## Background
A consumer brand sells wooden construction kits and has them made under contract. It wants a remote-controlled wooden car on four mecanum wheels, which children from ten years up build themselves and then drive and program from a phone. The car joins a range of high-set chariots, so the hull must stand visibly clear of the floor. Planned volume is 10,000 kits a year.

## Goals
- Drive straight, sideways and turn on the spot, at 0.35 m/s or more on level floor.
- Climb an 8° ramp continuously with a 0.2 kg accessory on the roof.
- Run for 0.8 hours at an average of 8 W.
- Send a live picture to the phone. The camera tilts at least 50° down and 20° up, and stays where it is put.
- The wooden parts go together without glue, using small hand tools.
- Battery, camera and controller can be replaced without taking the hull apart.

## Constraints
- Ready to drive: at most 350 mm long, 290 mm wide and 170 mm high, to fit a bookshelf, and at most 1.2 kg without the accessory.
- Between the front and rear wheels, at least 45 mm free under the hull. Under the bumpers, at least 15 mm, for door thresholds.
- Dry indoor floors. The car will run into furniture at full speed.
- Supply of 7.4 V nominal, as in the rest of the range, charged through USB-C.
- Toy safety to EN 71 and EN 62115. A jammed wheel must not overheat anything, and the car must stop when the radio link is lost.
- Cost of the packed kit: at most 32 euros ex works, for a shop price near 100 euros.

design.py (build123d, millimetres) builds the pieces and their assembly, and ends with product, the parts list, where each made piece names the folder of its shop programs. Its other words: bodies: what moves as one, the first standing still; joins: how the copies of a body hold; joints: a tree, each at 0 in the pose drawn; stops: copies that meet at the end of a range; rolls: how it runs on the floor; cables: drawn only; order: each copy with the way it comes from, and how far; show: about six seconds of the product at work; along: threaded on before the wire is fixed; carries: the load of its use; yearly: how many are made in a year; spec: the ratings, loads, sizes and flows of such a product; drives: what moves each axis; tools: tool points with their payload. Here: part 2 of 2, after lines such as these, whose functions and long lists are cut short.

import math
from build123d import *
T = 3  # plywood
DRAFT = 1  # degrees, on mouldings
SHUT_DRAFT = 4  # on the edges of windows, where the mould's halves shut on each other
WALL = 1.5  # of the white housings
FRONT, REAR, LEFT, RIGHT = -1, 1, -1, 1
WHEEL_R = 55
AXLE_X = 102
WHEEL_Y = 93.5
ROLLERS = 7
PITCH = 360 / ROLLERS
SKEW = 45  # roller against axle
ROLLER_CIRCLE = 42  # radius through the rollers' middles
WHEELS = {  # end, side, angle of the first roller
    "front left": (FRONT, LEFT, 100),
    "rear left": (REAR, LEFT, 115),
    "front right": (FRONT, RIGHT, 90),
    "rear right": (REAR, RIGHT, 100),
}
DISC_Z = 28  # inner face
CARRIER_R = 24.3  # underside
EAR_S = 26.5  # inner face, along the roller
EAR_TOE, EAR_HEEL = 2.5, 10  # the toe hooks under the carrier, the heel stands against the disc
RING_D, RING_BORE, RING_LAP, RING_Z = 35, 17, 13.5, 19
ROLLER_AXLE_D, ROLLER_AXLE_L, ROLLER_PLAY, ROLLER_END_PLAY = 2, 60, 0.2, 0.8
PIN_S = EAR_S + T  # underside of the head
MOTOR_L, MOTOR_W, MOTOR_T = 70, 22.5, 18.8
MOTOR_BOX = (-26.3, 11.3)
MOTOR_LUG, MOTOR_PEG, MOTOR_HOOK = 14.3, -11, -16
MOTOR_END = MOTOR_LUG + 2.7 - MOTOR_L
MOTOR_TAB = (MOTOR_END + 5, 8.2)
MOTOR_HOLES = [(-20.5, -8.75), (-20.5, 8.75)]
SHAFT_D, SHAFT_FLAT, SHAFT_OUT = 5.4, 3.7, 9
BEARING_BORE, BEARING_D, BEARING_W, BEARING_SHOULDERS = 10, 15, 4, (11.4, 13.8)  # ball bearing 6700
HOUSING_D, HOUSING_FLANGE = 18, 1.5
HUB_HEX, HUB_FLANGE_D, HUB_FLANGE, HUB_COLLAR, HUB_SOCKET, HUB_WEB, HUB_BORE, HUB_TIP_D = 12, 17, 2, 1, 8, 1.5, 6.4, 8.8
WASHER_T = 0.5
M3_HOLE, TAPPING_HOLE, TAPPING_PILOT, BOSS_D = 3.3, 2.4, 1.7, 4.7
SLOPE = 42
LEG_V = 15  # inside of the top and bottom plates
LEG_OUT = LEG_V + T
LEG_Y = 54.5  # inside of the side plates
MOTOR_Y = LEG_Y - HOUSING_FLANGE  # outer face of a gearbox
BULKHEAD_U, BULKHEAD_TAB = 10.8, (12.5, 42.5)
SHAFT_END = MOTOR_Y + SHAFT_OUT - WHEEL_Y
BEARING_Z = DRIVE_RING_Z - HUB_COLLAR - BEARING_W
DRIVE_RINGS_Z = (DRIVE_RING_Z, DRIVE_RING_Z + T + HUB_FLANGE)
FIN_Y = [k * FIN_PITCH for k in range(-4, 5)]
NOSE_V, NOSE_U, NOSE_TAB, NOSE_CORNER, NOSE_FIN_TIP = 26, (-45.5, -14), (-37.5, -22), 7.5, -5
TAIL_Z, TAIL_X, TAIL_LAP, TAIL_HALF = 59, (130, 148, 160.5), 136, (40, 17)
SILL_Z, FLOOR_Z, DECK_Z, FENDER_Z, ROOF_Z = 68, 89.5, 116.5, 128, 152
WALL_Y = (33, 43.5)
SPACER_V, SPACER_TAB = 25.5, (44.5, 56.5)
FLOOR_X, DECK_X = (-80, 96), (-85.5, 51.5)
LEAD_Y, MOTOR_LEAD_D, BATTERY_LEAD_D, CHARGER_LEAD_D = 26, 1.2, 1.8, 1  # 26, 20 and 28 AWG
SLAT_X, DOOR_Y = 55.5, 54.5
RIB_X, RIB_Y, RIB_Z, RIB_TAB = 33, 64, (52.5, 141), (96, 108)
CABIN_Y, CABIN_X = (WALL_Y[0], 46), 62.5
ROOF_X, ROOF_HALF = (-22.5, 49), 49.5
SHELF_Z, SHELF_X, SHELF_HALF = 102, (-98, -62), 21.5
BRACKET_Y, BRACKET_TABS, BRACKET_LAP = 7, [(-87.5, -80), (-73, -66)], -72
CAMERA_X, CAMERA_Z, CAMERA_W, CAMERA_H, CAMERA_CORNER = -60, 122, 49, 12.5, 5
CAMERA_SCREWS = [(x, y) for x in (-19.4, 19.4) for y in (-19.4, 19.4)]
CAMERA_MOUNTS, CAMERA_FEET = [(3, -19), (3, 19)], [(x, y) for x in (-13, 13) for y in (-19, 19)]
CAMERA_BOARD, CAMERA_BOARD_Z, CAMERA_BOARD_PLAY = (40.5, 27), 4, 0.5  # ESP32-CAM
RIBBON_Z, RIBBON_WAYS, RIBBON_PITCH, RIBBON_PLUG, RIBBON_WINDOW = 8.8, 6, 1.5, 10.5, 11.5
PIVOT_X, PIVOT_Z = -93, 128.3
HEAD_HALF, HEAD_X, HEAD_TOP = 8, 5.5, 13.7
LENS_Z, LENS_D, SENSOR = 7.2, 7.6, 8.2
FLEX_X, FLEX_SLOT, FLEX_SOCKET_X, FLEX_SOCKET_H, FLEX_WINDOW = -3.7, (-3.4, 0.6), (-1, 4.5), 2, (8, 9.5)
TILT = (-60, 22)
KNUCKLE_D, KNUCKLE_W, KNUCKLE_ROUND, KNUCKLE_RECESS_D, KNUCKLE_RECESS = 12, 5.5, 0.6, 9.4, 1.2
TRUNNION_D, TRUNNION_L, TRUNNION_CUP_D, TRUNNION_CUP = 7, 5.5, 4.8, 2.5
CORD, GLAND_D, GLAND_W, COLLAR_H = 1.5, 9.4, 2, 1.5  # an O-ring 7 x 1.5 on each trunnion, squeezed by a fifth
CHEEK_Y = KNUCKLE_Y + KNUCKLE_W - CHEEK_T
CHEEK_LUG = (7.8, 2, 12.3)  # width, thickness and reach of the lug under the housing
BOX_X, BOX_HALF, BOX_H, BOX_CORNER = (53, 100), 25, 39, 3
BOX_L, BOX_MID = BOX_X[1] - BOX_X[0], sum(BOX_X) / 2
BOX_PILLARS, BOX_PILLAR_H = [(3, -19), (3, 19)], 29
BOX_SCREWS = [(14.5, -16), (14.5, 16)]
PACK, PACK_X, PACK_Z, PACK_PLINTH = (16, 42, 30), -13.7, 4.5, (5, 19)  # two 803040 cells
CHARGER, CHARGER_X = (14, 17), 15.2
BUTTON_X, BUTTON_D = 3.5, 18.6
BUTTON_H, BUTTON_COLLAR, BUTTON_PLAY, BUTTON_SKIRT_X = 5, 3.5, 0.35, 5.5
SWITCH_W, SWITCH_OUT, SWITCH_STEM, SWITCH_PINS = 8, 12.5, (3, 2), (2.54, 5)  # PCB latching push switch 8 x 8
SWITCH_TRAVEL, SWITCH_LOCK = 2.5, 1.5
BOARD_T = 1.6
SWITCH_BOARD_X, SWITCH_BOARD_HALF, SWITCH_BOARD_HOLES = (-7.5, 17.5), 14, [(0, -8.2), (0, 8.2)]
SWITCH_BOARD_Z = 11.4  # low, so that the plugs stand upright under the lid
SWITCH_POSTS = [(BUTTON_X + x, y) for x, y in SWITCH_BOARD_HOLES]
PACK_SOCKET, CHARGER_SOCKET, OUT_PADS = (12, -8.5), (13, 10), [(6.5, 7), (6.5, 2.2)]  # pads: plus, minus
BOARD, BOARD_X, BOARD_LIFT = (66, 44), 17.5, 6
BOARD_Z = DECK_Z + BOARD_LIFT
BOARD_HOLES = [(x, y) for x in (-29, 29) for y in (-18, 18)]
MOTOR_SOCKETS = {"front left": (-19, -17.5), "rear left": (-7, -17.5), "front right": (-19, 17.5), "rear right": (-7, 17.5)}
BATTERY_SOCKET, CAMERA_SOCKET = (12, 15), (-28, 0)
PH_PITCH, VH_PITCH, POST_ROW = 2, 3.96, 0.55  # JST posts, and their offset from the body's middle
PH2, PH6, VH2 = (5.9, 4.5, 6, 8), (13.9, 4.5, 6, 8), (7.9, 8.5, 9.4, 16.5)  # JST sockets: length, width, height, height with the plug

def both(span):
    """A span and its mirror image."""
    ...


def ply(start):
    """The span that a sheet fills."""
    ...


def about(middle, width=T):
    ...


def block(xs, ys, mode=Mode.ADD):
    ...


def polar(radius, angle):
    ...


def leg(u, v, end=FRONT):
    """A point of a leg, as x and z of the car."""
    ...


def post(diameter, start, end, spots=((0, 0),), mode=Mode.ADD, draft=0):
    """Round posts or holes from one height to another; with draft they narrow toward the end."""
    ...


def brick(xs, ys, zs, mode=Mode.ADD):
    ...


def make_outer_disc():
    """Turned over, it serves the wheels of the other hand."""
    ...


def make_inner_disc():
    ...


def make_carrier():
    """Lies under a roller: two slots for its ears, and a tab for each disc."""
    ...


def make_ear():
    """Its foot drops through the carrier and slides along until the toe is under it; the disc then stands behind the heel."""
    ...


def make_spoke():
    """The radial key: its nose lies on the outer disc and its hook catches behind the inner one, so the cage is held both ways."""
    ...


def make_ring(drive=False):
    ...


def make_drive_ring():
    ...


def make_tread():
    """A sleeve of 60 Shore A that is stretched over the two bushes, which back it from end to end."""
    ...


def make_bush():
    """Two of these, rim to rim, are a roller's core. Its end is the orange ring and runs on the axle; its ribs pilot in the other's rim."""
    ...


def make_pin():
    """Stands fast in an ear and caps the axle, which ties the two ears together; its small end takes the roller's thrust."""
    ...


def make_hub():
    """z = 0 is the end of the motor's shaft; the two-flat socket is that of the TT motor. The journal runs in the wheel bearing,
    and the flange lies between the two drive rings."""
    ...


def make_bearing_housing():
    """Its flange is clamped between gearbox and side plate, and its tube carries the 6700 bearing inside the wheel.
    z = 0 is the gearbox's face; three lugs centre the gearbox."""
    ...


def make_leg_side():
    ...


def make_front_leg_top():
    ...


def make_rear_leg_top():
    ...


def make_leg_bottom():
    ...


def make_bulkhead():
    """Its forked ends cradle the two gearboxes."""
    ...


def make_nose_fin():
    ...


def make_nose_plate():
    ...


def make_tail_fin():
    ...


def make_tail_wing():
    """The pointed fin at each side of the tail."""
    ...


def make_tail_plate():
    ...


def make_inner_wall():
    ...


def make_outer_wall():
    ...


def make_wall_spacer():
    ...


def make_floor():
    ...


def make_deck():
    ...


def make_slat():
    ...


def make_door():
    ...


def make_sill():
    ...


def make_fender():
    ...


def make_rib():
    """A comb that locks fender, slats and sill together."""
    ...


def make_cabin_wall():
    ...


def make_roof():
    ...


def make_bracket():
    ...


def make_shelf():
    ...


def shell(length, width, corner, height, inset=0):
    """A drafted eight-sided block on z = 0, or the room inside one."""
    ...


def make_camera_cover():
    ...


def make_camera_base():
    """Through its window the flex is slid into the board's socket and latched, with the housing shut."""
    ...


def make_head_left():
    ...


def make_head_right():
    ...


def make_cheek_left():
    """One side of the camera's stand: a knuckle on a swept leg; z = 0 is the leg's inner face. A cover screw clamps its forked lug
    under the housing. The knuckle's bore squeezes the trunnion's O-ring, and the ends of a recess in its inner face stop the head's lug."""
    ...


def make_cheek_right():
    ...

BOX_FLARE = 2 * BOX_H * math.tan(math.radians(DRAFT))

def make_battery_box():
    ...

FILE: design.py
def make_battery_base():
    inset = 2 * WALL + 0.2 - BOX_FLARE
    with BuildPart() as base:
        add(shell(BOX_L - inset, 2 * BOX_HALF - inset, BOX_CORNER - 0.6 * WALL, WALL))
        for ys in both(PACK_PLINTH):  # the pack is taped on two plinths, and the leads run between them
            brick(about(PACK_X, PACK[0] - 2), ys, (WALL, PACK_Z))
            brick(about(PACK_X, PACK[0] - 2 - 2 * WALL), (ys[0] + WALL, ys[1] - WALL), (0, PACK_Z - WALL), Mode.SUBTRACT)
        with BuildSketch(Plane.XY.offset(WALL)):  # a fence that leaves it room to swell
            for ys in both(about(PACK[1] / 2 + 1.3, 1.4)):
                block(about(PACK_X, 10), ys)
            for ys in both((12, 19)):
                block(about(PACK_X + PACK[0] / 2 + 2, 1.4), ys)
        extrude(amount=9, taper=DRAFT)
        brick(about(CHARGER_X - CHARGER[0] / 2 - 0.8, 1.4), about(0, 12), (WALL, WALL + 1.5))  # takes the push of the USB plug
        post(BOSS_D + 0.8, WALL, SWITCH_BOARD_Z, SWITCH_POSTS, draft=DRAFT)
        post(3, 0, SWITCH_BOARD_Z - 8, SWITCH_POSTS, Mode.SUBTRACT, DRAFT)
        post(TAPPING_PILOT + 0.1, SWITCH_BOARD_Z, SWITCH_BOARD_Z - 6.5, SWITCH_POSTS, Mode.SUBTRACT, DRAFT * 0.6)
        post(8.6, WALL, BOX_PILLAR_H, BOX_PILLARS, draft=DRAFT)
        post(6, 0, BOX_PILLAR_H - WALL, BOX_PILLARS, Mode.SUBTRACT, DRAFT)
        post(TAPPING_HOLE, BOX_PILLAR_H - WALL, BOX_PILLAR_H, BOX_PILLARS, Mode.SUBTRACT)
        post(BOSS_D, WALL, 8, BOX_SCREWS, draft=DRAFT)
        post(TAPPING_PILOT + 0.1, 8, 0, BOX_SCREWS, Mode.SUBTRACT, DRAFT * 0.6)
    return base.part


def make_button():
    """Flush with the box; its flange keeps it captive under the collar."""
    ceiling, stem = BUTTON_H - WALL, SWITCH_BOARD_Z + BOARD_T + SWITCH_OUT + BUTTON_H - BOX_H
    with BuildPart() as button:
        post(BUTTON_D + 2.6, 0, 1)
        post(BUTTON_D + 0.1, 1, BUTTON_H, draft=DRAFT)
        fillet(button.edges().sort_by(Axis.Z)[-1], 0.3)
        post(BUTTON_D - 2.4, 0, ceiling, mode=Mode.SUBTRACT, draft=DRAFT)
        with BuildSketch():  # the skirt is open where it passes the pack
            for xs in both((BUTTON_SKIRT_X, BUTTON_D)):
                block(xs, about(0, 2 * BUTTON_D))
        extrude(amount=ceiling, taper=SHUT_DRAFT, mode=Mode.SUBTRACT)
        post(5.6, ceiling, stem - 1.7, draft=DRAFT * 0.6)  # reaches down and grips the switch's stem
        brick(*[about(0, size - 0.06) for size in SWITCH_STEM], (stem - 2, stem), Mode.SUBTRACT)
        post(1.9, stem, ceiling, mode=Mode.SUBTRACT, draft=DRAFT * 0.6)
    return button.part


def vh_holes(socket):
    """For the two posts of a JST VH header."""
    with Locations((socket[0], socket[1] + POST_ROW)), GridLocations(VH_PITCH, 0, 2, 1):
        Circle(0.85, mode=Mode.SUBTRACT)


def make_switch_board():
    with BuildPart() as board:
        with BuildSketch() as sketch:
            block(SWITCH_BOARD_X, (-SWITCH_BOARD_HALF, SWITCH_BOARD_HALF))
            fillet(sketch.vertices(), 2)
            with Locations(*SWITCH_BOARD_HOLES):
                Circle(1.25, mode=Mode.SUBTRACT)
            with GridLocations(*SWITCH_PINS, 3, 2):
                Circle(0.45, mode=Mode.SUBTRACT)
            vh_holes(PACK_SOCKET)
        extrude(amount=BOARD_T)
    return board.part


def make_main_board():
    with BuildPart() as board:
        with BuildSketch():
            RectangleRounded(*BOARD, 2)
            with Locations(*BOARD_HOLES):
                Circle(1.6, mode=Mode.SUBTRACT)
            vh_holes(BATTERY_SOCKET)
        extrude(amount=BOARD_T)
    return board.part


# ---------------------------------------------------------------- bought parts
def make_gearbox():
    middle = MOTOR_T / 2
    with BuildPart() as box:
        brick(MOTOR_BOX, about(0, MOTOR_W), (0, MOTOR_T))
        fillet(box.edges().filter_by(Axis.Z).group_by(Axis.X)[-1], 5)
        fillet(box.edges().filter_by(Axis.Z).group_by(Axis.X)[0], 1.5)
        brick((MOTOR_LUG - 6, MOTOR_LUG), about(0, 5.4), about(middle, 3))
        post(5.4, *about(middle, 3), [(MOTOR_LUG, 0)])
        post(3, *about(middle, 3), [(MOTOR_LUG, 0)], Mode.SUBTRACT)
        post(9, MOTOR_T, MOTOR_T + 0.4)
        post(4, -2, 0, [(MOTOR_PEG, 0)])
        brick(about(MOTOR_HOOK, 2), about(0, MOTOR_W + 1.6), about(middle, 3))
        post(3.1, 0, MOTOR_T, MOTOR_HOLES, Mode.SUBTRACT)
        post(SHAFT_D + 0.1, 1, MOTOR_T + 1, mode=Mode.SUBTRACT)
    return box.part


def make_motor_can():
    middle = Plane.YZ.shift_origin((0, 0, MOTOR_T / 2))
    with BuildPart() as can:
        with BuildSketch(middle.offset(MOTOR_BOX[0])):
            Circle(10.1)
            Rectangle(21, 15.1, mode=Mode.INTERSECT)
        extrude(amount=MOTOR_END + 3 - MOTOR_BOX[0])
        with BuildSketch(middle.offset(MOTOR_END + 3)):
            Circle(5)
        extrude(amount=-1)
        brick(about(MOTOR_TAB[0], 0.4), about(0, 2.2), about(MOTOR_T / 2, 2 * MOTOR_TAB[1] + 2))  # solder tabs
    return can.part


def make_motor_strap():
    with BuildPart() as strap:
        brick((MOTOR_END, MOTOR_HOOK + 2), about(0, MOTOR_W + 1.8), about(MOTOR_T / 2, 5.4))
        brick((MOTOR_END + 1, 0), about(0, MOTOR_W + 0.2), (0, MOTOR_T), Mode.SUBTRACT)
        brick(about(MOTOR_HOOK, 2.4), about(0, MOTOR_W + 4), about(MOTOR_T / 2, 3.4), Mode.SUBTRACT)
    return strap.part


def make_motor_shaft():
    end = MOTOR_T + SHAFT_OUT
    with BuildPart() as shaft:
        with BuildSketch(Plane.XY.offset(MOTOR_T)):
            Circle(SHAFT_D / 2)
            Rectangle(SHAFT_FLAT, SHAFT_D, mode=Mode.INTERSECT)
        extrude(amount=SHAFT_OUT)
        post(SHAFT_D, 1.1, MOTOR_T)
        post(1.8, end - 7, end, mode=Mode.SUBTRACT)
    return shaft.part


def make_bearing_inner():
    with BuildPart() as ring:
        post(BEARING_SHOULDERS[0] + 0.2, 0, BEARING_W)
        post(BEARING_BORE, 0, BEARING_W, mode=Mode.SUBTRACT)
        chamfer(ring.edges().filter_by(GeomType.CIRCLE).sort_by(SortBy.RADIUS)[:2], 0.15)
    return ring.part


def make_bearing_outer():
    """With its two shields."""
    with BuildPart() as ring:
        post(BEARING_D, 0, BEARING_W)
        chamfer(ring.edges().filter_by(GeomType.CIRCLE), 0.15)
        post(BEARING_SHOULDERS[0] + 0.3, 0, BEARING_W, mode=Mode.SUBTRACT)
        for z in (0, BEARING_W):
            post(BEARING_SHOULDERS[1] - 0.2, *about(z, 0.5), mode=Mode.SUBTRACT)
    return ring.part


def make_roller_axle():
    with BuildPart() as axle:
        post(ROLLER_AXLE_D, *about(0, ROLLER_AXLE_L))
        chamfer(axle.edges().filter_by(GeomType.CIRCLE), 0.3)
    return axle.part


def make_screw(d, length, head_d, head_h, pointed=True):
    """A pan head with a cross recess."""
    with BuildPart() as screw:
        post(head_d, 0, head_h)
        fillet(screw.edges().sort_by(Axis.Z)[-1], head_h / 2)
        post(d, 0, -length)
        chamfer(screw.edges().sort_by(Axis.Z)[0], 0.35 * d if pointed else 0.35)
        for turn in (0, 90):
            with Locations(Location((0, 0, head_h), (0, 0, turn))):
                Box(head_d / 2, d / 5, head_h, mode=Mode.SUBTRACT)
    return screw.part


def make_nut(locking=False):
    with BuildPart() as nut:
        with BuildSketch():
            RegularPolygon(2.75, 6, major_radius=False)
        extrude(amount=2.4)
        if locking:
            post(5.2, 2.4, 4, draft=14)
        post(3, 0, 4, mode=Mode.SUBTRACT)
    return nut.part


def make_standoff():
    with BuildPart() as standoff:
        post(6.49, 0, BOARD_LIFT)
        chamfer(standoff.edges().filter_by(GeomType.CIRCLE), 0.44)
        with BuildSketch():
            RegularPolygon(2.75, 6, major_radius=False, rotation=30)
        extrude(amount=BOARD_LIFT, mode=Mode.INTERSECT)
        post(3, BOARD_LIFT - 4.5, BOARD_LIFT, mode=Mode.SUBTRACT)
        post(2.35, 0, -0.75)
        post(3, -0.75, -6)
        chamfer(standoff.edges().group_by(Axis.Z)[0], 0.3)
    return standoff.part


def make_sleeve(outside, bore, length):
    with BuildPart() as sleeve:
        post(outside, 0, length)
        post(bore, 0, length, mode=Mode.SUBTRACT)
    return sleeve.part


def make_friction_ring():
    with BuildPart() as ring:
        Torus((TRUNNION_D + CORD) / 2, CORD / 2)
    return ring.part


def make_socket(size):
    """A JST header, with a slot that keys its plug."""
    length, width, height, _ = size
    with BuildPart() as socket:
        brick(about(0, length), about(0, width), (0, height))
        brick(about(0, length - 1), about(0, width - 1), (1.5, height), Mode.SUBTRACT)
        brick(about(0, 1.2), (0, width), (1.5, height), Mode.SUBTRACT)
    return socket.part


def make_plug(size):
    length, width, height, top = size
    with BuildPart() as plug:
        brick(about(0, length - 0.96), about(0, width - 0.96), (1.5, height))
        brick(about(0, 1), (0, width / 2), (1.5, height))
        brick(about(0, length), about(0, width - 1), (height, top))
    return plug.part


def make_camera_board():
    length, width = CAMERA_BOARD
    with BuildPart() as board:
        brick(about(0, length), about(0, width), (0, BOARD_T))
        brick((-18, 7.5), (-9, 9), (BOARD_T, BOARD_T + 0.8))  # radio module
        brick((-11, 6.5), (-8, 8), (BOARD_T, BOARD_T + 3))  # its shield
        brick((length / 2 - 5, length / 2), about(0, RIBBON_PLUG), (BOARD_T, RIBBON_Z - CAMERA_BOARD_Z + 1))  # the ribbon's plug
        brick((0.5 - length / 2, -5.5), (-7.5, 7.5), (-1.9, 0))  # card holder
        brick(FLEX_SOCKET_X, (-8, 8), (-FLEX_SOCKET_H, 0))  # socket for the flex, which slides in from the nose, along the board
        brick((FLEX_SOCKET_X[0], FLEX_SOCKET_X[1] - 1.5), about(0, 12.6), about(-FLEX_SOCKET_H / 2, 0.4), Mode.SUBTRACT)
    return board.part


def make_sensor():
    with BuildPart() as sensor:
        Box(SENSOR, SENSOR, SENSOR)
        post(LENS_D, 0, HEAD_X - 0.2)
        post(LENS_D - 3, HEAD_X - 0.2, HEAD_X - 0.8, mode=Mode.SUBTRACT, draft=45)
    return sensor.part


def make_pack():
    with BuildPart() as pack:
        Box(*PACK, align=(Align.CENTER, Align.CENTER, Align.MIN))
        fillet(pack.edges().filter_by(Axis.Y), 2)
    return pack.part


def make_charger():
    length, width = CHARGER
    with BuildPart() as charger:
        brick(about(0, length), about(0, width), (0, 1.2))
        with BuildSketch(Plane.YZ.shift_origin((0, 0, 2.8)).offset(length / 2 + 2)):
            SlotOverall(8.9, 3.2)  # USB-C receptacle
        extrude(amount=-7.3)
        with BuildSketch(Plane.YZ.shift_origin((0, 0, 2.8)).offset(length / 2 + 2)):
            SlotOverall(8.3, 2.6)
        extrude(amount=-6.2, mode=Mode.SUBTRACT)
    return charger.part


def make_switch():
    with BuildPart() as switch:
        brick(about(0, SWITCH_W), about(0, SWITCH_W), (0, SWITCH_W))
        chamfer(switch.faces().sort_by(Axis.Z)[-1].edges(), 0.3)
        brick(*[about(0, size + 0.2) for size in SWITCH_STEM], about(SWITCH_W), Mode.SUBTRACT)
        brick(*[about(0, size + 1.2) for size in SWITCH_STEM], (SWITCH_W - 1.9 - SWITCH_TRAVEL, SWITCH_W - 0.7), Mode.SUBTRACT)
        with Locations((0, 0, -1.25)), GridLocations(*SWITCH_PINS, 3, 2):
            Box(0.6, 0.3, 4.5)
    return switch.part


def make_switch_stem():
    with BuildPart() as stem:
        brick(*[about(0, size + 1) for size in SWITCH_STEM], about(SWITCH_W - 1.25, 1))
        brick(*[about(0, size) for size in SWITCH_STEM], (SWITCH_W - 1.75, SWITCH_OUT))
        chamfer(stem.faces().sort_by(Axis.Z)[-1].edges(), 0.3)
    return stem.part


# ---------------------------------------------------------------- places
FLIP = Rot(180, 0, 0)
SIDES = (LEFT, RIGHT)
LEGS = {end: Rot(0, 0, 0 if end == FRONT else 180) * Location((-AXLE_X, 0, WHEEL_R), (0, -SLOPE, 0)) for end in (FRONT, REAR)}


def upright(y, side=RIGHT):
    """For a plate drawn in side view whose inner face lies y from the middle."""
    return Location((0, y + T if side == RIGHT else -y, 0), (90, 0, 0))


def level(z, side=RIGHT):
    """For a plate drawn in plan whose upper face lies at z; on the left it is turned over."""
    return Pos(0, 0, z - T) if side == RIGHT else Pos(0, 0, z) * FLIP


def across(x, side=RIGHT):
    """For a plate drawn in end view, from x to x + T."""
    return Plane((x if side == RIGHT else x + T, 0, 0), x_dir=(0, side, 0), z_dir=(side, 0, 0)).location


def facing(origin, side):
    """z points outward on that side, y up."""
    return Plane(origin, x_dir=(-side, 0, 0), z_dir=(0, side, 0)).location


def disc_place(z, hand):
    return Pos(0, 0, z) if hand > 0 else Pos(0, 0, z + T) * FLIP


def point(place, *local):
    return [round(v, 3) for v in (place * Pos(*local)).position]


def way(place, *local):
    return [round(v, 5) for v in (place * Pos(*local)).position - place.position]


HANDS = [end * side for end, side, _ in WHEELS.values()]  # the upper rollers form an X
HUBS = [facing((end * AXLE_X, side * WHEEL_Y, WHEEL_R), side) * Rot(0, 0, angle) for end, side, angle in WHEELS.values()]
STATIONS = [(hub * Rot(0, 0, k * PITCH), hand) for hub, hand in zip(HUBS, HANDS) for k in range(ROLLERS)]
ROLLER_PLACES = [station * Location((ROLLER_CIRCLE, 0, 0), (-hand * SKEW, 0, 0)) for station, hand in STATIONS]
ROLLER_ENDS = [(place * turn, hand) for place, (_, hand) in zip(ROLLER_PLACES, STATIONS) for turn in (Location(), FLIP)]
EARS = [place * disc_place(EAR_S, hand) for place, hand in ROLLER_ENDS]
MOTORS = [LEGS[end] * Plane((0, -end * side * (MOTOR_Y - MOTOR_T), 0), x_dir=(-1, 0, 0), z_dir=(0, -end * side, 0)).location for end, side, _ in WHEELS.values()]
CAMERA = Pos(CAMERA_X, 0, CAMERA_Z)
HEAD = Location((PIVOT_X, 0, PIVOT_Z), (90, 0, 0))
GLANDS = [facing((PIVOT_X, side * (HEAD_HALF + COLLAR_H + GLAND_W / 2), PIVOT_Z), side) for side in SIDES]
BOX = Pos(BOX_MID, 0, FLOOR_Z)
SWITCH = BOX * Pos(BUTTON_X, 0, SWITCH_BOARD_Z + BOARD_T)
BOARD_TOP = Pos(BOARD_X, 0, BOARD_Z + BOARD_T)

if __name__ == "__main__":
    outer_disc, inner_disc, carrier, ear, spoke = make_outer_disc(), make_inner_disc(), make_carrier(), make_ear(), make_spoke()
    ring, drive_ring, tread, bush, pin, hub = make_ring(), make_drive_ring(), make_tread(), make_bush(), make_pin(), make_hub()
    leg_side, leg_bottom, bulkhead, nose_fin, tail_fin, tail_wing = make_leg_side(), make_leg_bottom(), make_bulkhead(), make_nose_fin(), make_tail_fin(), make_tail_wing()
    inner_wall, outer_wall, wall_spacer, slat, door = make_inner_wall(), make_outer_wall(), make_wall_spacer(), make_slat(), make_door()
    sill, fender, rib, cabin_wall, bracket = make_sill(), make_fender(), make_rib(), make_cabin_wall(), make_bracket()
    gearbox, can, strap, shaft = make_gearbox(), make_motor_can(), make_motor_strap(), make_motor_shaft()
    housing, inner_ring, outer_ring, roller_axle = make_bearing_housing(), make_bearing_inner(), make_bearing_outer(), make_roller_axle()
    motor_screw, board_screw, nut, lock_nut = make_screw(3, 30, 5.6, 2.4, False), make_screw(3, 6, 5.6, 2.4, False), make_nut(), make_nut(True)
    short_screw, long_screw, friction_ring = make_screw(2.2, 6.5, 4.2, 1.8), make_screw(2.2, 9.5, 4.2, 1.8), make_friction_ring()
    standoff, washer, motor_socket, motor_plug = make_standoff(), make_sleeve(7, 3.2, WASHER_T), make_socket(PH2), make_plug(PH2)
    assembly = Compound(children=[
        *[upright(WALL_Y[0], side) * inner_wall for side in SIDES],  # Inner wall
        *[upright(WALL_Y[1], side) * outer_wall for side in SIDES],  # Outer wall
        *[LEGS[end] * level(SPACER_V + T, -end * side) * wall_spacer for side in SIDES for end in LEGS],  # Wall spacer
        level(FLOOR_Z) * make_floor(),  # Floor-1
        level(DECK_Z) * make_deck(),  # Deck-1
        *[level(z, side) * slat for side in SIDES for z in (FLOOR_Z, DECK_Z)],  # Slat
        *[upright(DOOR_Y, side) * door for side in SIDES],  # Door
        *[level(SILL_Z, side) * sill for side in SIDES],  # Sill
        *[level(FENDER_Z, side) * fender for side in SIDES],  # Fender
        *[across(xs[0], side) * rib for side in SIDES for xs in both(ply(RIB_X))],  # Rib
        *[upright(y, side) * cabin_wall for side in SIDES for y in CABIN_Y],  # Cabin wall
        level(ROOF_Z) * make_roof(),  # Roof-1
        *[upright(BRACKET_Y, side) * bracket for side in SIDES],  # Bracket
        level(SHELF_Z) * make_shelf(),  # Shelf-1
        *[Rot(0, 0, 0 if end == FRONT else 180) * upright(LEG_Y, -end * side) * leg_side for end, side, _ in WHEELS.values()],  # Leg side
        LEGS[FRONT] * level(LEG_OUT) * make_front_leg_top(),  # Front leg top-1
        LEGS[REAR] * level(LEG_OUT) * make_rear_leg_top(),  # Rear leg top-1
        *[place * level(-LEG_V) * leg_bottom for place in LEGS.values()],  # Leg bottom
        *[place * across(BULKHEAD_U) * bulkhead for place in LEGS.values()],  # Bulkhead
        *[upright(y - T / 2) * nose_fin for y in FIN_Y],  # Nose fin
        LEGS[FRONT] * level(NOSE_V + T) * make_nose_plate(),  # Nose plate-1
        *[upright(y - T / 2) * tail_fin for y in FIN_Y[1:-1]],  # Tail fin
        *[upright(FIN_Y[-1] - T / 2, side) * tail_wing for side in SIDES],  # Tail wing
        level(TAIL_Z) * make_tail_plate(),  # Tail plate-1
        *[place * disc_place(DISC_Z, hand) * outer_disc for place, hand in zip(HUBS, HANDS)],  # Outer disc
        *[place * disc_place(-DISC_Z - T, hand) * inner_disc for place, hand in zip(HUBS, HANDS)],  # Inner disc
        *[place * Pos(0, 0, RING_Z) * ring for place in HUBS],  # Ring
        *[place * Pos(0, 0, z) * drive_ring for place in HUBS for z in DRIVE_RINGS_Z],  # Drive ring
        *[place * Pos(0, 0, SHAFT_END) * hub for place in HUBS],  # Hub
        *[place * Pos(0, 0, SHAFT_END + HUB_WEB) * short_screw for place in HUBS],  # Hub screw
        *[place * Rot(0, 0, PITCH / 2) * upright(-T / 2) * spoke for place, _ in STATIONS],  # Spoke
        *[place * across(CARRIER_R, hand) * carrier for place, hand in STATIONS],  # Carrier
        *[place * tread for place in ROLLER_PLACES],  # Tread
        *[place * bush for place, _ in ROLLER_ENDS],  # Bush
        *[place * ear for place in EARS],  # Ear
        *[place * Pos(0, 0, PIN_S) * pin for place, _ in ROLLER_ENDS],  # Pin
        *[place * roller_axle for place in ROLLER_PLACES],  # Roller axle
        *[place * Pos(0, 0, MOTOR_T) * housing for place in MOTORS],  # Bearing housing
        *[place * Pos(0, 0, BEARING_Z) * outer_ring for place in HUBS],  # Bearing outer ring
        *[place * Pos(0, 0, BEARING_Z) * inner_ring for place in HUBS],  # Bearing inner ring
        *[place * gearbox for place in MOTORS],  # Gearbox
        *[place * can for place in MOTORS],  # Motor can
        *[place * strap for place in MOTORS],  # Motor strap
        *[place * Pos(0, 0, MOTOR_Y - MOTOR_T - WHEEL_Y) * shaft for place in HUBS],  # Motor shaft
        *[place * Pos(x, y, MOTOR_T + HOUSING_FLANGE + T) * washer for place in MOTORS for x, y in MOTOR_HOLES],  # Motor washer
        *[place * Pos(x, y, MOTOR_T + HOUSING_FLANGE + T + WASHER_T) * motor_screw for place in MOTORS for x, y in MOTOR_HOLES],  # Motor screw
        *[place * Pos(x, y, 0) * FLIP * lock_nut for place in MOTORS for x, y in MOTOR_HOLES],  # Motor nut
        CAMERA * make_camera_cover(),  # Camera cover-1
        CAMERA * make_camera_base(),  # Camera base-1
        CAMERA * Pos(0, 0, CAMERA_BOARD_Z) * make_camera_board(),  # Camera board-1
        *[CAMERA * Pos(x, y, -CHEEK_LUG[1] if x < 0 else 0) * FLIP * long_screw for x, y in CAMERA_SCREWS],  # Cover screw
        *[Pos(CAMERA_X + x, y, DECK_Z - T) * FLIP * long_screw for x, y in CAMERA_MOUNTS],  # Camera screw
        HEAD * make_head_left(),  # Head left-1
        HEAD * make_head_right(),  # Head right-1
        Location((PIVOT_X, 0, PIVOT_Z + LENS_Z), (0, -90, 0)) * make_sensor(),  # Camera sensor-1
        HEAD * Pos(0, 0, CHEEK_Y) * make_cheek_left(),  # Cheek left-1
        HEAD * Pos(0, 0, -CHEEK_Y) * make_cheek_right(),  # Cheek right-1
        *[place * friction_ring for place in GLANDS],  # Friction ring
        BOX * make_battery_box(),  # Battery box-1
        BOX * make_battery_base(),  # Battery base-1
        BOX * Pos(PACK_X, 0, PACK_Z) * make_pack(),  # Battery pack-1
        BOX * Pos(CHARGER_X, 0, WALL) * make_charger(),  # Charger-1
        SWITCH * make_switch(),  # Switch-1
        SWITCH * make_switch_stem(),  # Switch stem-1
        SWITCH * Pos(0, 0, -BOARD_T) * make_switch_board(),  # Switch board-1
        *[SWITCH * Pos(x, y) * short_screw for x, y in SWITCH_BOARD_HOLES],  # Switch screw
        SWITCH * Pos(*PACK_SOCKET) * make_socket(VH2),  # Pack socket-1
        SWITCH * Pos(*PACK_SOCKET) * make_plug(VH2),  # Pack plug-1
        SWITCH * Pos(*CHARGER_SOCKET) * make_socket(PH2),  # Charger socket-1
        SWITCH * Pos(*CHARGER_SOCKET) * make_plug(PH2),  # Charger plug-1
        BOX * Pos(BUTTON_X, 0, BOX_H - BUTTON_H) * make_button(),  # Button-1
        *[BOX * Pos(x, y, BOX_PILLAR_H - WALL) * FLIP * short_screw for x, y in BOX_PILLARS],  # Lid screw
        *[BOX * Pos(x, y, -T) * FLIP * long_screw for x, y in BOX_SCREWS],  # Box screw

        Pos(BOARD_X, 0, BOARD_Z) * make_main_board(),  # Main board-1
        *[Pos(BOARD_X + x, y, DECK_Z) * standoff for x, y in BOARD_HOLES],  # Standoff
        *[BOARD_TOP * Pos(x, y) * washer for x, y in BOARD_HOLES],  # Lock washer
        *[BOARD_TOP * Pos(x, y, WASHER_T) * board_screw for x, y in BOARD_HOLES],  # Board screw
        *[Pos(BOARD_X + x, y, DECK_Z - T) * FLIP * nut for x, y in BOARD_HOLES],  # Board nut
        *[BOARD_TOP * Pos(x, y) * motor_socket for x, y in MOTOR_SOCKETS.values()],  # Motor socket
        *[BOARD_TOP * Pos(x, y) * motor_plug for x, y in MOTOR_SOCKETS.values()],  # Motor plug
        BOARD_TOP * Pos(*BATTERY_SOCKET) * make_socket(VH2),  # Battery socket-1
        BOARD_TOP * Pos(*BATTERY_SOCKET) * make_plug(VH2),  # Battery plug-1
        BOARD_TOP * Pos(*CAMERA_SOCKET) * Rot(0, 0, 90) * make_socket(PH6),  # Camera socket-1
        BOARD_TOP * Pos(*CAMERA_SOCKET) * Rot(0, 0, 90) * make_plug(PH6),  # Camera plug-1
    ])


# ---------------------------------------------------------------- product
def made(name, material, finish):
    return {name: {"folder": name.lower().replace(" ", "_"), "material": material, "finish": finish}}


def unit(bought, material, finish, grams, **more):
    return {"bought": bought, "material": material, "finish": finish, "grams": grams, **more}


PLYWOOD = ["Inner wall", "Outer wall", "Wall spacer", "Floor", "Deck", "Slat", "Door", "Sill", "Fender", "Rib", "Cabin wall", "Roof", "Bracket", "Shelf", "Leg side",
           "Front leg top", "Rear leg top", "Leg bottom", "Bulkhead", "Nose fin", "Nose plate", "Tail fin", "Tail wing", "Tail plate",
           "Outer disc", "Inner disc", "Ring", "Drive ring", "Spoke", "Carrier", "Ear"]
HOUSINGS = ["Camera cover", "Camera base", "Head left", "Head right", "Cheek left", "Cheek right", "Battery box", "Battery base", "Button"]
TT_MOTOR = "TT gear motor 1:120, 3-6 V, 80 rpm, 1 A stalled, shaft on one side, with leads and 100 nF"
WHEEL_BEARING = "ball bearing 6700-ZZ, 10 x 15 x 4"
PUSH_SWITCH = "PCB latching push switch 8 x 8, self-locking"
ORANGE, WHITE = "#f06a14 plastic", "white plastic"
pieces = {
    **{name: entry for piece in PLYWOOD for name, entry in made(piece, "plywood", "maple").items()},
    **{name: entry for piece in HOUSINGS for name, entry in made(piece, "ABS", WHITE).items()},
    **made("Tread", "TPE", "black rubber"),
    **made("Bush", "PP", ORANGE),
    **made("Pin", "acetal (POM)", ORANGE),
    **made("Hub", "acetal (POM)", "black plastic"),
    **made("Bearing housing", "ABS", "black plastic"),
    **made("Main board", "FR4", "black"),
    **made("Switch board", "FR4", "green"),
    "Gearbox": unit(TT_MOTOR, "abs", "yellow plastic", 11),
    "Motor can": unit(TT_MOTOR, "zinc steel", "zinc steel", 17),
    "Motor strap": unit(TT_MOTOR, "pc", "clear", 0.4, flexible=True),
    "Motor shaft": unit(TT_MOTOR, "nylon", WHITE, 0.8),
    "Bearing outer ring": unit(WHEEL_BEARING, "bearing steel 100Cr6", "steel", 1.2),
    "Bearing inner ring": unit(WHEEL_BEARING, "bearing steel 100Cr6", "steel", 0.7),
    "Roller axle": unit(f"model axle {ROLLER_AXLE_D} x {ROLLER_AXLE_L}, nickel-plated steel, knurled at both ends", "steel", "nickel", 1.5),
    "Motor screw": {"bought": "ISO7045 M3x30"},
    "Motor washer": {"bought": "ISO7089 M3"},
    "Motor nut": {"bought": "ISO10511 M3"},
    "Hub screw": {"bought": "TAPPING 2.2x6.5"},
    "Lid screw": {"bought": "TAPPING 2.2x6.5"},
    "Box screw": {"bought": "TAPPING 2.2x9.5"},
    "Switch screw": {"bought": "TAPPING 2.2x6.5"},
    "Cover screw": {"bought": "TAPPING 2.2x9.5"},
    "Camera screw": {"bought": "TAPPING 2.2x9.5"},
    "Friction ring": {"bought": f"ORING {TRUNNION_D}x{CORD}"},  # EPDM, with silicone grease
    "Board screw": {"bought": "ISO7045 M3x6"},
    "Lock washer": {"bought": "DIN137 M3"},
    "Board nut": {"bought": "ISO4032 M3"},  # set with thread locker
    "Standoff": unit("male-female hexagon standoff M3 x 6 + 6, 5.5 across flats, brass", "brass", "brass", 1.4, threads=[
        {"male": True, "d": 3, "pitch": 0.5, "from": [0, 0, -0.75], "to": [0, 0, -6]},
        {"male": False, "d": 3, "pitch": 0.5, "from": [0, 0, BOARD_LIFT], "to": [0, 0, BOARD_LIFT - 4.5]}]),
    "Camera board": unit("ESP32-CAM Wi-Fi module 5 V 1.2 W, 40.5 x 27, without headers", "FR4", "black", 7),
    "Camera sensor": unit("OV2640 image sensor with lens and 75 mm flex", "plastic", "#2a1410 plastic", 0.8),
    "Battery pack": unit("lithium polymer pack 2S 803040, 7.4 V, 1 Ah, 5 A, with protection, balancer and thermistor", "cell in aluminium foil", "blue plastic", 42),
    "Charger": unit("USB-C charger module for 2S lithium, 5 V in, 8.4 V 0.5 A out", "FR4", "green", 1.6),
    "Switch": unit(PUSH_SWITCH, "pa66", "black plastic", 0.84),
    "Switch stem": unit(PUSH_SWITCH, "pom", WHITE, 0.11),
    **{f"{lead} socket": unit("JST PH header B2B-PH-K, 2 A, tinned pins", "pa6", WHITE, 0.15) for lead in ("Motor", "Charger")},
    **{f"{lead} plug": unit("JST PH plug PHR-2, 2 A", "pa6", WHITE, 0.1) for lead in ("Motor", "Charger")},
    **{f"{lead} socket": unit("JST VH header B2P-VH, 10 A, tinned pins", "pa6", WHITE, 0.5) for lead in ("Battery", "Pack")},
    **{f"{lead} plug": unit("JST VH plug VHR-2N, 10 A", "pa6", WHITE, 0.7) for lead in ("Battery", "Pack")},
    "Camera socket": unit("JST PH header B6B-PH-K, 2 A, tinned pins", "pa6", WHITE, 0.4),
    "Camera plug": unit("JST PH plug PHR-6, 2 A", "pa6", WHITE, 0.25),
}


X, Y, Z = [1, 0, 0], [0, 1, 0], [0, 0, 1]


def copies(piece, *numbers):
    return [f"{piece}-{n}" for n in numbers]


def every(piece, count):
    return copies(piece, *range(1, count + 1))


def back(direction):
    return [-v for v in direction]


def put(what, direction=None, travel=15):
    step = {"put": [what] if isinstance(what, str) else what}
    return {**step, "from": direction, "travel": travel} if direction else step


def group(name, *steps):
    return {"group": name, "steps": list(steps)}


def pressed(first, second):
    return [[a, b, "press"] for a in first for b in second]


bodies, joints, joins, order, tyres = {"chassis": []}, [], [], [], []

# Wheels: seven forks between two discs, keyed by a spider of seven spokes on three rings
for w, (name, place) in enumerate(zip(WHEELS, HUBS), 1):
    wheel, out, numbers = f"{name} wheel", way(place, *Z), range(ROLLERS * (w - 1) + 1, ROLLERS * w + 1)
    discs, drive_rings, spokes = [f"Inner disc-{w}", f"Outer disc-{w}"], copies("Drive ring", 2 * w - 1, 2 * w), copies("Spoke", *numbers)
    bodies[wheel] = [*discs, f"Ring-{w}", *drive_rings, *spokes, f"Hub-{w}", f"Hub screw-{w}", f"Motor shaft-{w}", f"Bearing inner ring-{w}", *copies("Carrier", *numbers)]
    joints.append({"name": wheel, "type": "hinge", "on": "chassis", "moves": wheel, "at": point(place, 0, 0, SHAFT_END), "axis": back(Y)})
    joins += pressed(copies("Carrier", *numbers), discs) + pressed(spokes, [f"Ring-{w}", *drive_rings]) + [[key, discs[0], "snap"] for key in spokes]
    joins += pressed([f"Hub-{w}"], [*drive_rings, f"Bearing inner ring-{w}"]) + pressed([f"Bearing outer ring-{w}"], [f"Bearing housing-{w}"])
    tyres.append([wheel, *copies("Tread", *numbers)])
    for r in numbers:
        roller, seat, ends, axle = f"roller {r}", ROLLER_PLACES[r - 1], (2 * r - 1, 2 * r), f"Roller axle-{r}"
        bushes, ears, pins, along, radial = copies("Bush", *ends), copies("Ear", *ends), copies("Pin", *ends), way(seat, *Z), way(seat, *X)
        bodies[wheel] += [*ears, *pins, axle]
        bodies[roller] = [f"Tread-{r}", *bushes]
        joints.append({"name": roller, "type": "hinge", "on": wheel, "moves": roller, "at": point(seat, 0, 0, 0), "axis": along})
        joins += pressed(bushes[:1], bushes[1:]) + pressed(bushes, [f"Tread-{r}"]) + pressed(ears, [f"Carrier-{r}"]) + pressed(pins, [axle])
        joins += [[pin_copy, ear_copy, "press"] for pin_copy, ear_copy in zip(pins, ears)]
        hooked = [{"put": [f"Ear-{n}"], "path": [way(EARS[n - 1], 0, -EAR_TOE, 0), way(seat, 8, 0, 0)]} for n in ends]
        order += [group(roller, put(bushes[1]), put(bushes[0], along, 8), put(f"Tread-{r}", along, 55)),
                  group(f"axle {r}", put(pins[0]), put(axle, back(along), 8)),
                  group(f"fork {r}", put(f"Carrier-{r}"), *hooked, put(f"@{roller}", radial, 25), put(f"@axle {r}", along, 65), put(pins[1], back(along), 8))]
    radials = [way(STATIONS[r - 1][0], *polar(1, PITCH / 2), 0) for r in numbers]
    order += [group(f"hub {w}", put(f"Hub-{w}"), put(drive_rings[0], back(out), 32), put(drive_rings[1], out, 6)),
              group(f"spider {w}", put(spokes[0]), put(f"@hub {w}", back(radials[0]), 12), put(f"Ring-{w}", back(radials[0]), 12),
                    *[put(key, radial, 12) for key, radial in zip(spokes[1:], radials[1:])]),
              group(wheel, put(discs[0]),
                    *[{"put": [f"@fork {r}"], "path": [way(place, 0, 0, T + 0.2), way(STATIONS[r - 1][0], 40, 0, 0)]} for r in numbers],
                    put(discs[1], out, 6), put(f"@spider {w}", out, 75))]

# Legs: a box of five plates round two motors; with ribs, flanks and sills pulled off, each slides out of the walls' jaws without a tool
for n, (end, top) in enumerate(((FRONT, "Front leg top-1"), (REAR, "Rear leg top-1")), 1):
    bottom, bulkhead_copy, up = f"Leg bottom-{n}", f"Bulkhead-{n}", way(LEGS[end], *Z)
    for w in (n, n + 2):
        out, pair = way(HUBS[w - 1], *Z), (2 * w - 1, 2 * w)
        order += [group(f"bearing {w}", put(f"Bearing housing-{w}"), put([f"Bearing outer ring-{w}", f"Bearing inner ring-{w}"], out, 6)),
                  group(f"drive {w}", put(f"Leg side-{w}"), put(f"@bearing {w}", back(out), 30),
                        put([f"{part}-{w}" for part in ("Gearbox", "Motor can", "Motor strap", "Motor shaft")], back(out)),
                        put(copies("Motor washer", *pair), out), put(copies("Motor screw", *pair), out, 33), put(copies("Motor nut", *pair), back(out), 10))]
    order.append(group(f"leg {n}", put(bottom), put(bulkhead_copy, up), put(f"@drive {n}", back(Y), 30), put(f"@drive {n + 2}", Y, 30), put(top, up)))
    fins = every("Nose fin", 9) if end == FRONT else every("Tail fin", 7) + every("Tail wing", 2)
    joins += pressed([top, bottom], [bulkhead_copy, *copies("Leg side", n, n + 2), *every("Inner wall", 2), *every("Outer wall", 2), *fins])
joins += pressed(["Nose plate-1"], every("Nose fin", 9)) + pressed(["Tail plate-1"], every("Tail fin", 7))

# Hull
for n in (1, 2):
    pair = (2 * n - 1, 2 * n)
    walls = [f"Inner wall-{n}", f"Outer wall-{n}"]
    slats, ribs, cabin = (copies(piece, *pair) for piece in ("Slat", "Rib", "Cabin wall"))
    joins += pressed(walls, ["Floor-1", "Deck-1", f"Fender-{n}", *copies("Wall spacer", *pair), *ribs]) + pressed(walls[1:], slats)
    joins += pressed([*slats, f"Sill-{n}"], ribs + copies("Leg side", *pair)) + pressed([f"Door-{n}"], slats)
    joins += pressed([f"Fender-{n}"], ribs + cabin) + pressed(["Roof-1"], cabin[:1]) + pressed([f"Bracket-{n}"], ["Floor-1", "Shelf-1"])
    order.append(group(f"flank {n}", put(f"Door-{n}"), put(slats[0], back(Z), 6), put(slats[1], Z, 6)))

# Camera, battery and board
SOCKETS = [*every("Motor socket", 4), "Battery socket-1", "Camera socket-1"]
BOX_SOCKETS = ["Pack socket-1", "Charger socket-1"]
PLUGS, BOX_PLUGS = ([socket.replace("socket", "plug") for socket in sockets] for sockets in (SOCKETS, BOX_SOCKETS))
bodies["camera head"] = ["Head left-1", "Head right-1", "Camera sensor-1", *every("Friction ring", 2)]
bodies["power button"] = ["Switch stem-1", "Button-1"]
joints += [{"name": "camera tilt", "type": "hinge", "on": "chassis", "moves": "camera head", "at": [PIVOT_X, 0, PIVOT_Z], "axis": Y, "range": TILT,
            "holds_by": ["Friction ring-1", "Cheek left-1"]},  # each ring drags with about 10 N mm; the head's weight asks 0.3
           {"name": "power button", "type": "slide", "on": "chassis", "moves": "power button", "at": point(SWITCH, 0, 0, SWITCH_OUT), "axis": back(Z),
            "range": [0, SWITCH_TRAVEL], "holds_by": ["Switch stem-1", "Switch-1"]}]
joins += [["Head left-1", "Head right-1", "glue"]]
joins += [[part, "Battery base-1", "glue"] for part in ("Battery pack-1", "Charger-1")]  # foam tape that peels off
joins += [[socket, "Main board-1", "solder"] for socket in SOCKETS] + [[part, "Switch board-1", "solder"] for part in ("Switch-1", *BOX_SOCKETS)]
joins += pressed(["Button-1"], ["Switch stem-1"])
joins += [[plug, socket, "press"] for plug, socket in zip(PLUGS + BOX_PLUGS, SOCKETS + BOX_SOCKETS)]  # sprung contacts and a detent hold them
order += [
    # this board comes with its lead to the main board; once it is screwed down, the lead is laid between the plinths, the pack is taped
    # down over it, and pack and charger are plugged in from above
    group("switch", put("Switch board-1"), put(["Switch-1", "Switch stem-1"], Z), put(BOX_SOCKETS, Z)),
    group("battery", put("Battery base-1"), put("Charger-1", Z, 35), put("@switch", Z, 25), put(every("Switch screw", 2), Z, 25), put("Battery pack-1", Z, 35),
          put(BOX_PLUGS, Z), put("Button-1", Z), put("Battery box-1", Z, 45), put(every("Lid screw", 2), back(Z), 40)),
    group("head", put("Head left-1"), put("Camera sensor-1", Y), put("Head right-1", Y), put("Friction ring-1", back(Y)), put("Cheek left-1", back(Y)),
          put("Friction ring-2", Y), put("Cheek right-1", Y)),
    # housing, stand and head become one module on the bench; last, the flex is latched through the window in the base
    group("camera", put("Camera base-1"), put("Camera board-1", Z), put("Camera cover-1", Z), put(copies("Cover screw", 3, 4), back(Z)),
          put("@head", back(X)), put(copies("Cover screw", 1, 2), back(Z), 30)),
    group("board", put("Main board-1"), put(SOCKETS, Z)),
    group("deck", put("Deck-1"), put(every("Standoff", 4), Z), put(every("Board nut", 4), back(Z))),
    group("bonnet", put("Shelf-1"), put(every("Bracket", 2), back(Z))),
    put("Inner wall-1"), put("Floor-1", Y, 20), put("@deck", Y, 20), put("Inner wall-2", Y, 20),
    put(copies("Wall spacer", 1, 2), back(Y)), put("Outer wall-1", back(Y)), put(copies("Wall spacer", 3, 4), Y), put("Outer wall-2", Y),
    put("@bonnet", back(X), 45), put("@leg 1", way(LEGS[FRONT], -1, 0, 0), 45), put("@leg 2", way(LEGS[REAR], -1, 0, 0), 45),
    put(every("Fender", 2), Z),
    put("@flank 1", back(Y), 30), put("Sill-1", back(Y)), put(copies("Rib", 1, 2), back(Y), 35),
    put("@flank 2", Y, 30), put("Sill-2", Y), put(copies("Rib", 3, 4), Y, 35),
    put(every("Cabin wall", 4), Z, 20),
    put(every("Nose fin", 9), way(LEGS[FRONT], -1, 0, 0), 25), put("Nose plate-1", way(LEGS[FRONT], *Z)),
    put(every("Tail fin", 7) + every("Tail wing", 2), way(LEGS[REAR], -1, 0, 0), 25), put("Tail plate-1", X, 25),
    # the three modules go into the finished hull, and come out of it again with only the roof off
    put("@battery", Z, 70), put(every("Box screw", 2), back(Z), 80), put("@camera", Z, 45), put(every("Camera screw", 2), back(Z), 80),
    put("@board", Z, 35), put(every("Lock washer", 4), Z, 30), put(every("Board screw", 4), Z, 35), put(PLUGS, Z, 35), put("Roof-1", Z),
]
for w, (name, place) in enumerate(zip(WHEELS, HUBS), 1):
    order += [put(f"@{name} wheel", way(place, *Z), 30), put(f"Hub screw-{w}", way(place, *Z), 75)]

# Rails: VBAT, 7.4 V and 5 A in the pulses (4 A in the mean) with all motors stalled, from the protected pack through its VH plug, a 5 A fuse and the
#   MOSFET on the switch board, whose gate the push button pulls down, then on 20 AWG leads to the main board's VH plug; +5V, 1 A, from the
#   step-down converter U2; +3V3, 0.35 A, from U3. The USB-C module charges the pack with 0.5 A, on a PH plug between fuse and MOSFET.
# Motors: four interlocked bridges of 5 A MOSFETs, Q1 to Q24, pulsed to a mean of 6 V, at which a stalled motor takes 1 A (1.2 A in the
#   pulses). A resettable fuse (holds 0.35 A, trips at 0.75 A) cuts a jammed one off, and a current sensor in
#   each bridge lets U1 turn off one that jams at part speed. A pair of 26 AWG leads each:
#   front left on J2, rear left on J3, front right on J4, rear right on J5. No brakes or encoders.
# Camera: the sensor's flex goes to the Wi-Fi module; its six-way 26 AWG ribbon to J6 carries +5V, ground and a serial line to the controller U1.
# Stop: the push button cuts everything; U1 turns all bridges off when the radio link is lost or the pack is low, and pull-downs keep them off in reset.
LEAD_BEND = 4.5


def cable(d, colour, *stations, body="chassis"):
    return {"d": d, "finish": f"{colour} plastic", "through": [[body, [round(v, 2) for v in at], list(heading)] for at, heading in stations]}


def to_plug(x, y, offset, socket, d):
    """Up through its notch in the deck, beside the other lead of its pair, and over into a plug."""
    side, pin_x, top, bend = math.copysign(1, y), x + offset, BOARD_Z + BOARD_T + socket[3], (LEAD_Y - abs(y)) / 2
    grip = side * (LEAD_Y - math.copysign(d / 2 - 0.05, offset))
    return [((pin_x, side * LEAD_Y, FLOOR_Z + 12), Z), ((x, grip, DECK_Z - T - 1), Z), ((x, grip, DECK_Z + 1), Z), ((pin_x, side * LEAD_Y, top + 1), Z),
            ((pin_x, y + side * bend, top + 1 + bend), (0, -side, 0)), ((pin_x, y, top + 1), back(Z)), ((pin_x, y, top), back(Z))]


def in_box(x, y, z):
    return point(BOX, x, y, z)


def out_of_plug(spot, offset, socket, side, bend):
    """Up from a plug on the switch board, over, and down beyond the board's edge."""
    x, y, top = point(SWITCH, spot[0] + offset, spot[1], socket[3])
    return [((x, y, top), Z), ((x, y + side * bend, top + bend), (0, side, 0)), ((x, y + 2 * side * bend, top), back(Z))]


cables = []
for (name, (end, side, _)), motor in zip(WHEELS.items(), MOTORS):
    (x, y), up_leg, inward, aft = MOTOR_SOCKETS[name], way(motor, -1, 0, 0), (0, -side, 0), (-end, 0, 0)
    for colour, tag, pole, v, lane, rise in (("red", 1, -1, 0, 30.5, 22), ("black", -1, 1, 2.5, 28.7, 8)):
        at = lambda u, across_y, high: (leg(u, high, end)[0], side * across_y, leg(u, high, end)[1])
        tab_y, pin_x, turn = MOTOR_Y - MOTOR_T / 2 + tag * (MOTOR_TAB[1] + 0.2), BOARD_X + x + pole, at(2 - MOTOR_END, lane + LEAD_BEND, v)
        run = [(at(0.2 - MOTOR_TAB[0], tab_y, 0), up_leg)]
        run += [(at(2 - MOTOR_END - LEAD_BEND, tab_y, 0), up_leg), (at(2 - MOTOR_END, tab_y - LEAD_BEND, 0), inward), (turn, inward)] if tag > 0 else []
        run += [((turn[0] - end * 6, side * lane, turn[2] + 1), aft), ((pin_x + end * rise, side * lane, turn[2] + 1), aft)]
        cables.append(cable(MOTOR_LEAD_D, colour, *run, *to_plug(BOARD_X + x, y, pole, PH2, MOTOR_LEAD_D)))

PACK_FACE, TUNNEL_Z = PACK_X + PACK[0] / 2, 3
for k, (colour, pole) in enumerate((("red", -1), ("black", 1))):
    x, offset, high, pad = BOARD_X + BATTERY_SOCKET[0], pole * VH_PITCH / 2, 18.5 - 1.5 * pole, point(SWITCH, *OUT_PADS[k], -BOARD_T)
    cables.append(cable(BATTERY_LEAD_D, colour, *out_of_plug(PACK_SOCKET, offset, VH2, -1, 5.5), (in_box(7, -14, high), (-0.9, 0.44, 0)),
                        (in_box(PACK_FACE, -12, high), back(X))))
    lead_x = BUTTON_X + CHARGER_SOCKET[0] + pole * PH_PITCH / 2
    cables.append(cable(CHARGER_LEAD_D, colour, *out_of_plug(CHARGER_SOCKET, pole * PH_PITCH / 2, PH2, 1, 3.5), (in_box(lead_x, 12, 9.5), (0, -0.95, -0.3)),
                        (in_box(lead_x, 7, WALL + 1.2), back(Z))))
    cables.append(cable(BATTERY_LEAD_D, colour, (pad, back(Z)), (in_box(1, 2 - 2 * pole, TUNNEL_Z), (-0.95, -0.3, 0)), (in_box(PACK_X, -pole, TUNNEL_Z), back(X)),
                        ((x - pole + 9, -pole, FLOOR_Z + TUNNEL_Z), back(X)), ((x - pole, 12, FLOOR_Z + TUNNEL_Z), Y),
                        *to_plug(x, BATTERY_SOCKET[1], offset, VH2, BATTERY_LEAD_D)))
for k in range(RIBBON_WAYS):
    place, z, plug_x, top = k - (RIBBON_WAYS - 1) / 2, CAMERA_Z + RIBBON_Z, BOARD_X + CAMERA_SOCKET[0], BOARD_Z + BOARD_T + PH6[3]
    y = place * RIBBON_PITCH
    cables.append(cable(1.45, "black", ((CAMERA_X + CAMERA_BOARD[0] / 2, y, z), X), ((CAMERA_X + CAMERA_W / 2 + 1, y, z), X), ((plug_x - 5, y, top + 5), X),
                        ((plug_x, place * PH_PITCH, top), back(Z))))
for y in (-2, -1, 0, 1, 2):  # the sensor's flex is one flat 24-way strip
    x, mouth, z = PIVOT_X + FLEX_X, CAMERA_X + FLEX_SOCKET_X[0], CAMERA_Z + CAMERA_BOARD_Z - FLEX_SOCKET_H / 2
    flex = cable(0.9, "black", ((x, y, PIVOT_Z + LENS_Z - SENSOR / 2), back(Z)), ((x, y, PIVOT_Z), back(Z)),
                 ((PIVOT_X - 1, y, PIVOT_Z - KNUCKLE_D / 2), (0.6, 0, -0.8)), body="camera head")
    flex["through"] += cable(0.9, "black", ((DECK_X[0] - 2, y, DECK_Z - 2), (0.4, 0, -0.92)), ((DECK_X[0] + 4, y, SHELF_Z + 6), X), ((mouth - 13, y, DECK_Z + 1), (0.6, 0, 0.8)),
                             ((mouth - 4.5, y, z - 1.6), (0.9, 0, 0.44)), ((mouth + 0.5, y, z), X))["through"]
    cables.append(flex)

product = {
    "name": "Wooden RC mecanum-wheel car kit",
    "yearly": 10000,
    "pieces": pieces,
    "bodies": bodies,
    "joins": joins,
    "joints": joints,
    "stops": [{"joint": "camera tilt", "at": angle, "between": ["Head left-1", "Cheek left-1"]} for angle in TILT],
    # 0.17 N m stalled at 1 A, and 0.038 N m for good at the 0.35 A that its fuse holds
    "drives": [{"joint": f"{name} wheel", "by": [f"Gearbox-{w}", f"Motor shaft-{w}"], "rated": 0.038, "peak": 0.17, "speed": 480} for w, name in enumerate(WHEELS, 1)],
    # with one diagonal of wheels against the other it also runs sideways, and with one side against the other it spins
    "rolls": {"along": back(X), "wheels": tyres},
    "tools": [{"on": "Roof-1", "at": [sum(ROOF_X) / 2, 0, ROOF_Z], "payload_kg": 0.2}],
    "carries": [{"on": ["Roof-1"], "newtons": 2}],
    "cables": cables,
    "order": order,
    "show": [{"move": {"power button": SWITCH_TRAVEL}, "seconds": 0.3}, {"move": {"power button": SWITCH_LOCK}, "seconds": 0.2},
             {"move": {"roll": 345}, "seconds": 2}, {"move": {"camera tilt": TILT[0] + 15}, "seconds": 0.6},
             {"move": {"camera tilt": TILT[1] - 7}, "seconds": 0.8}, {"move": {"roll": 0}, "seconds": 2}],
    "spec": {"grams": 930, "volts": 7.4, "watts": 8, "run_hours": 0.8},
}
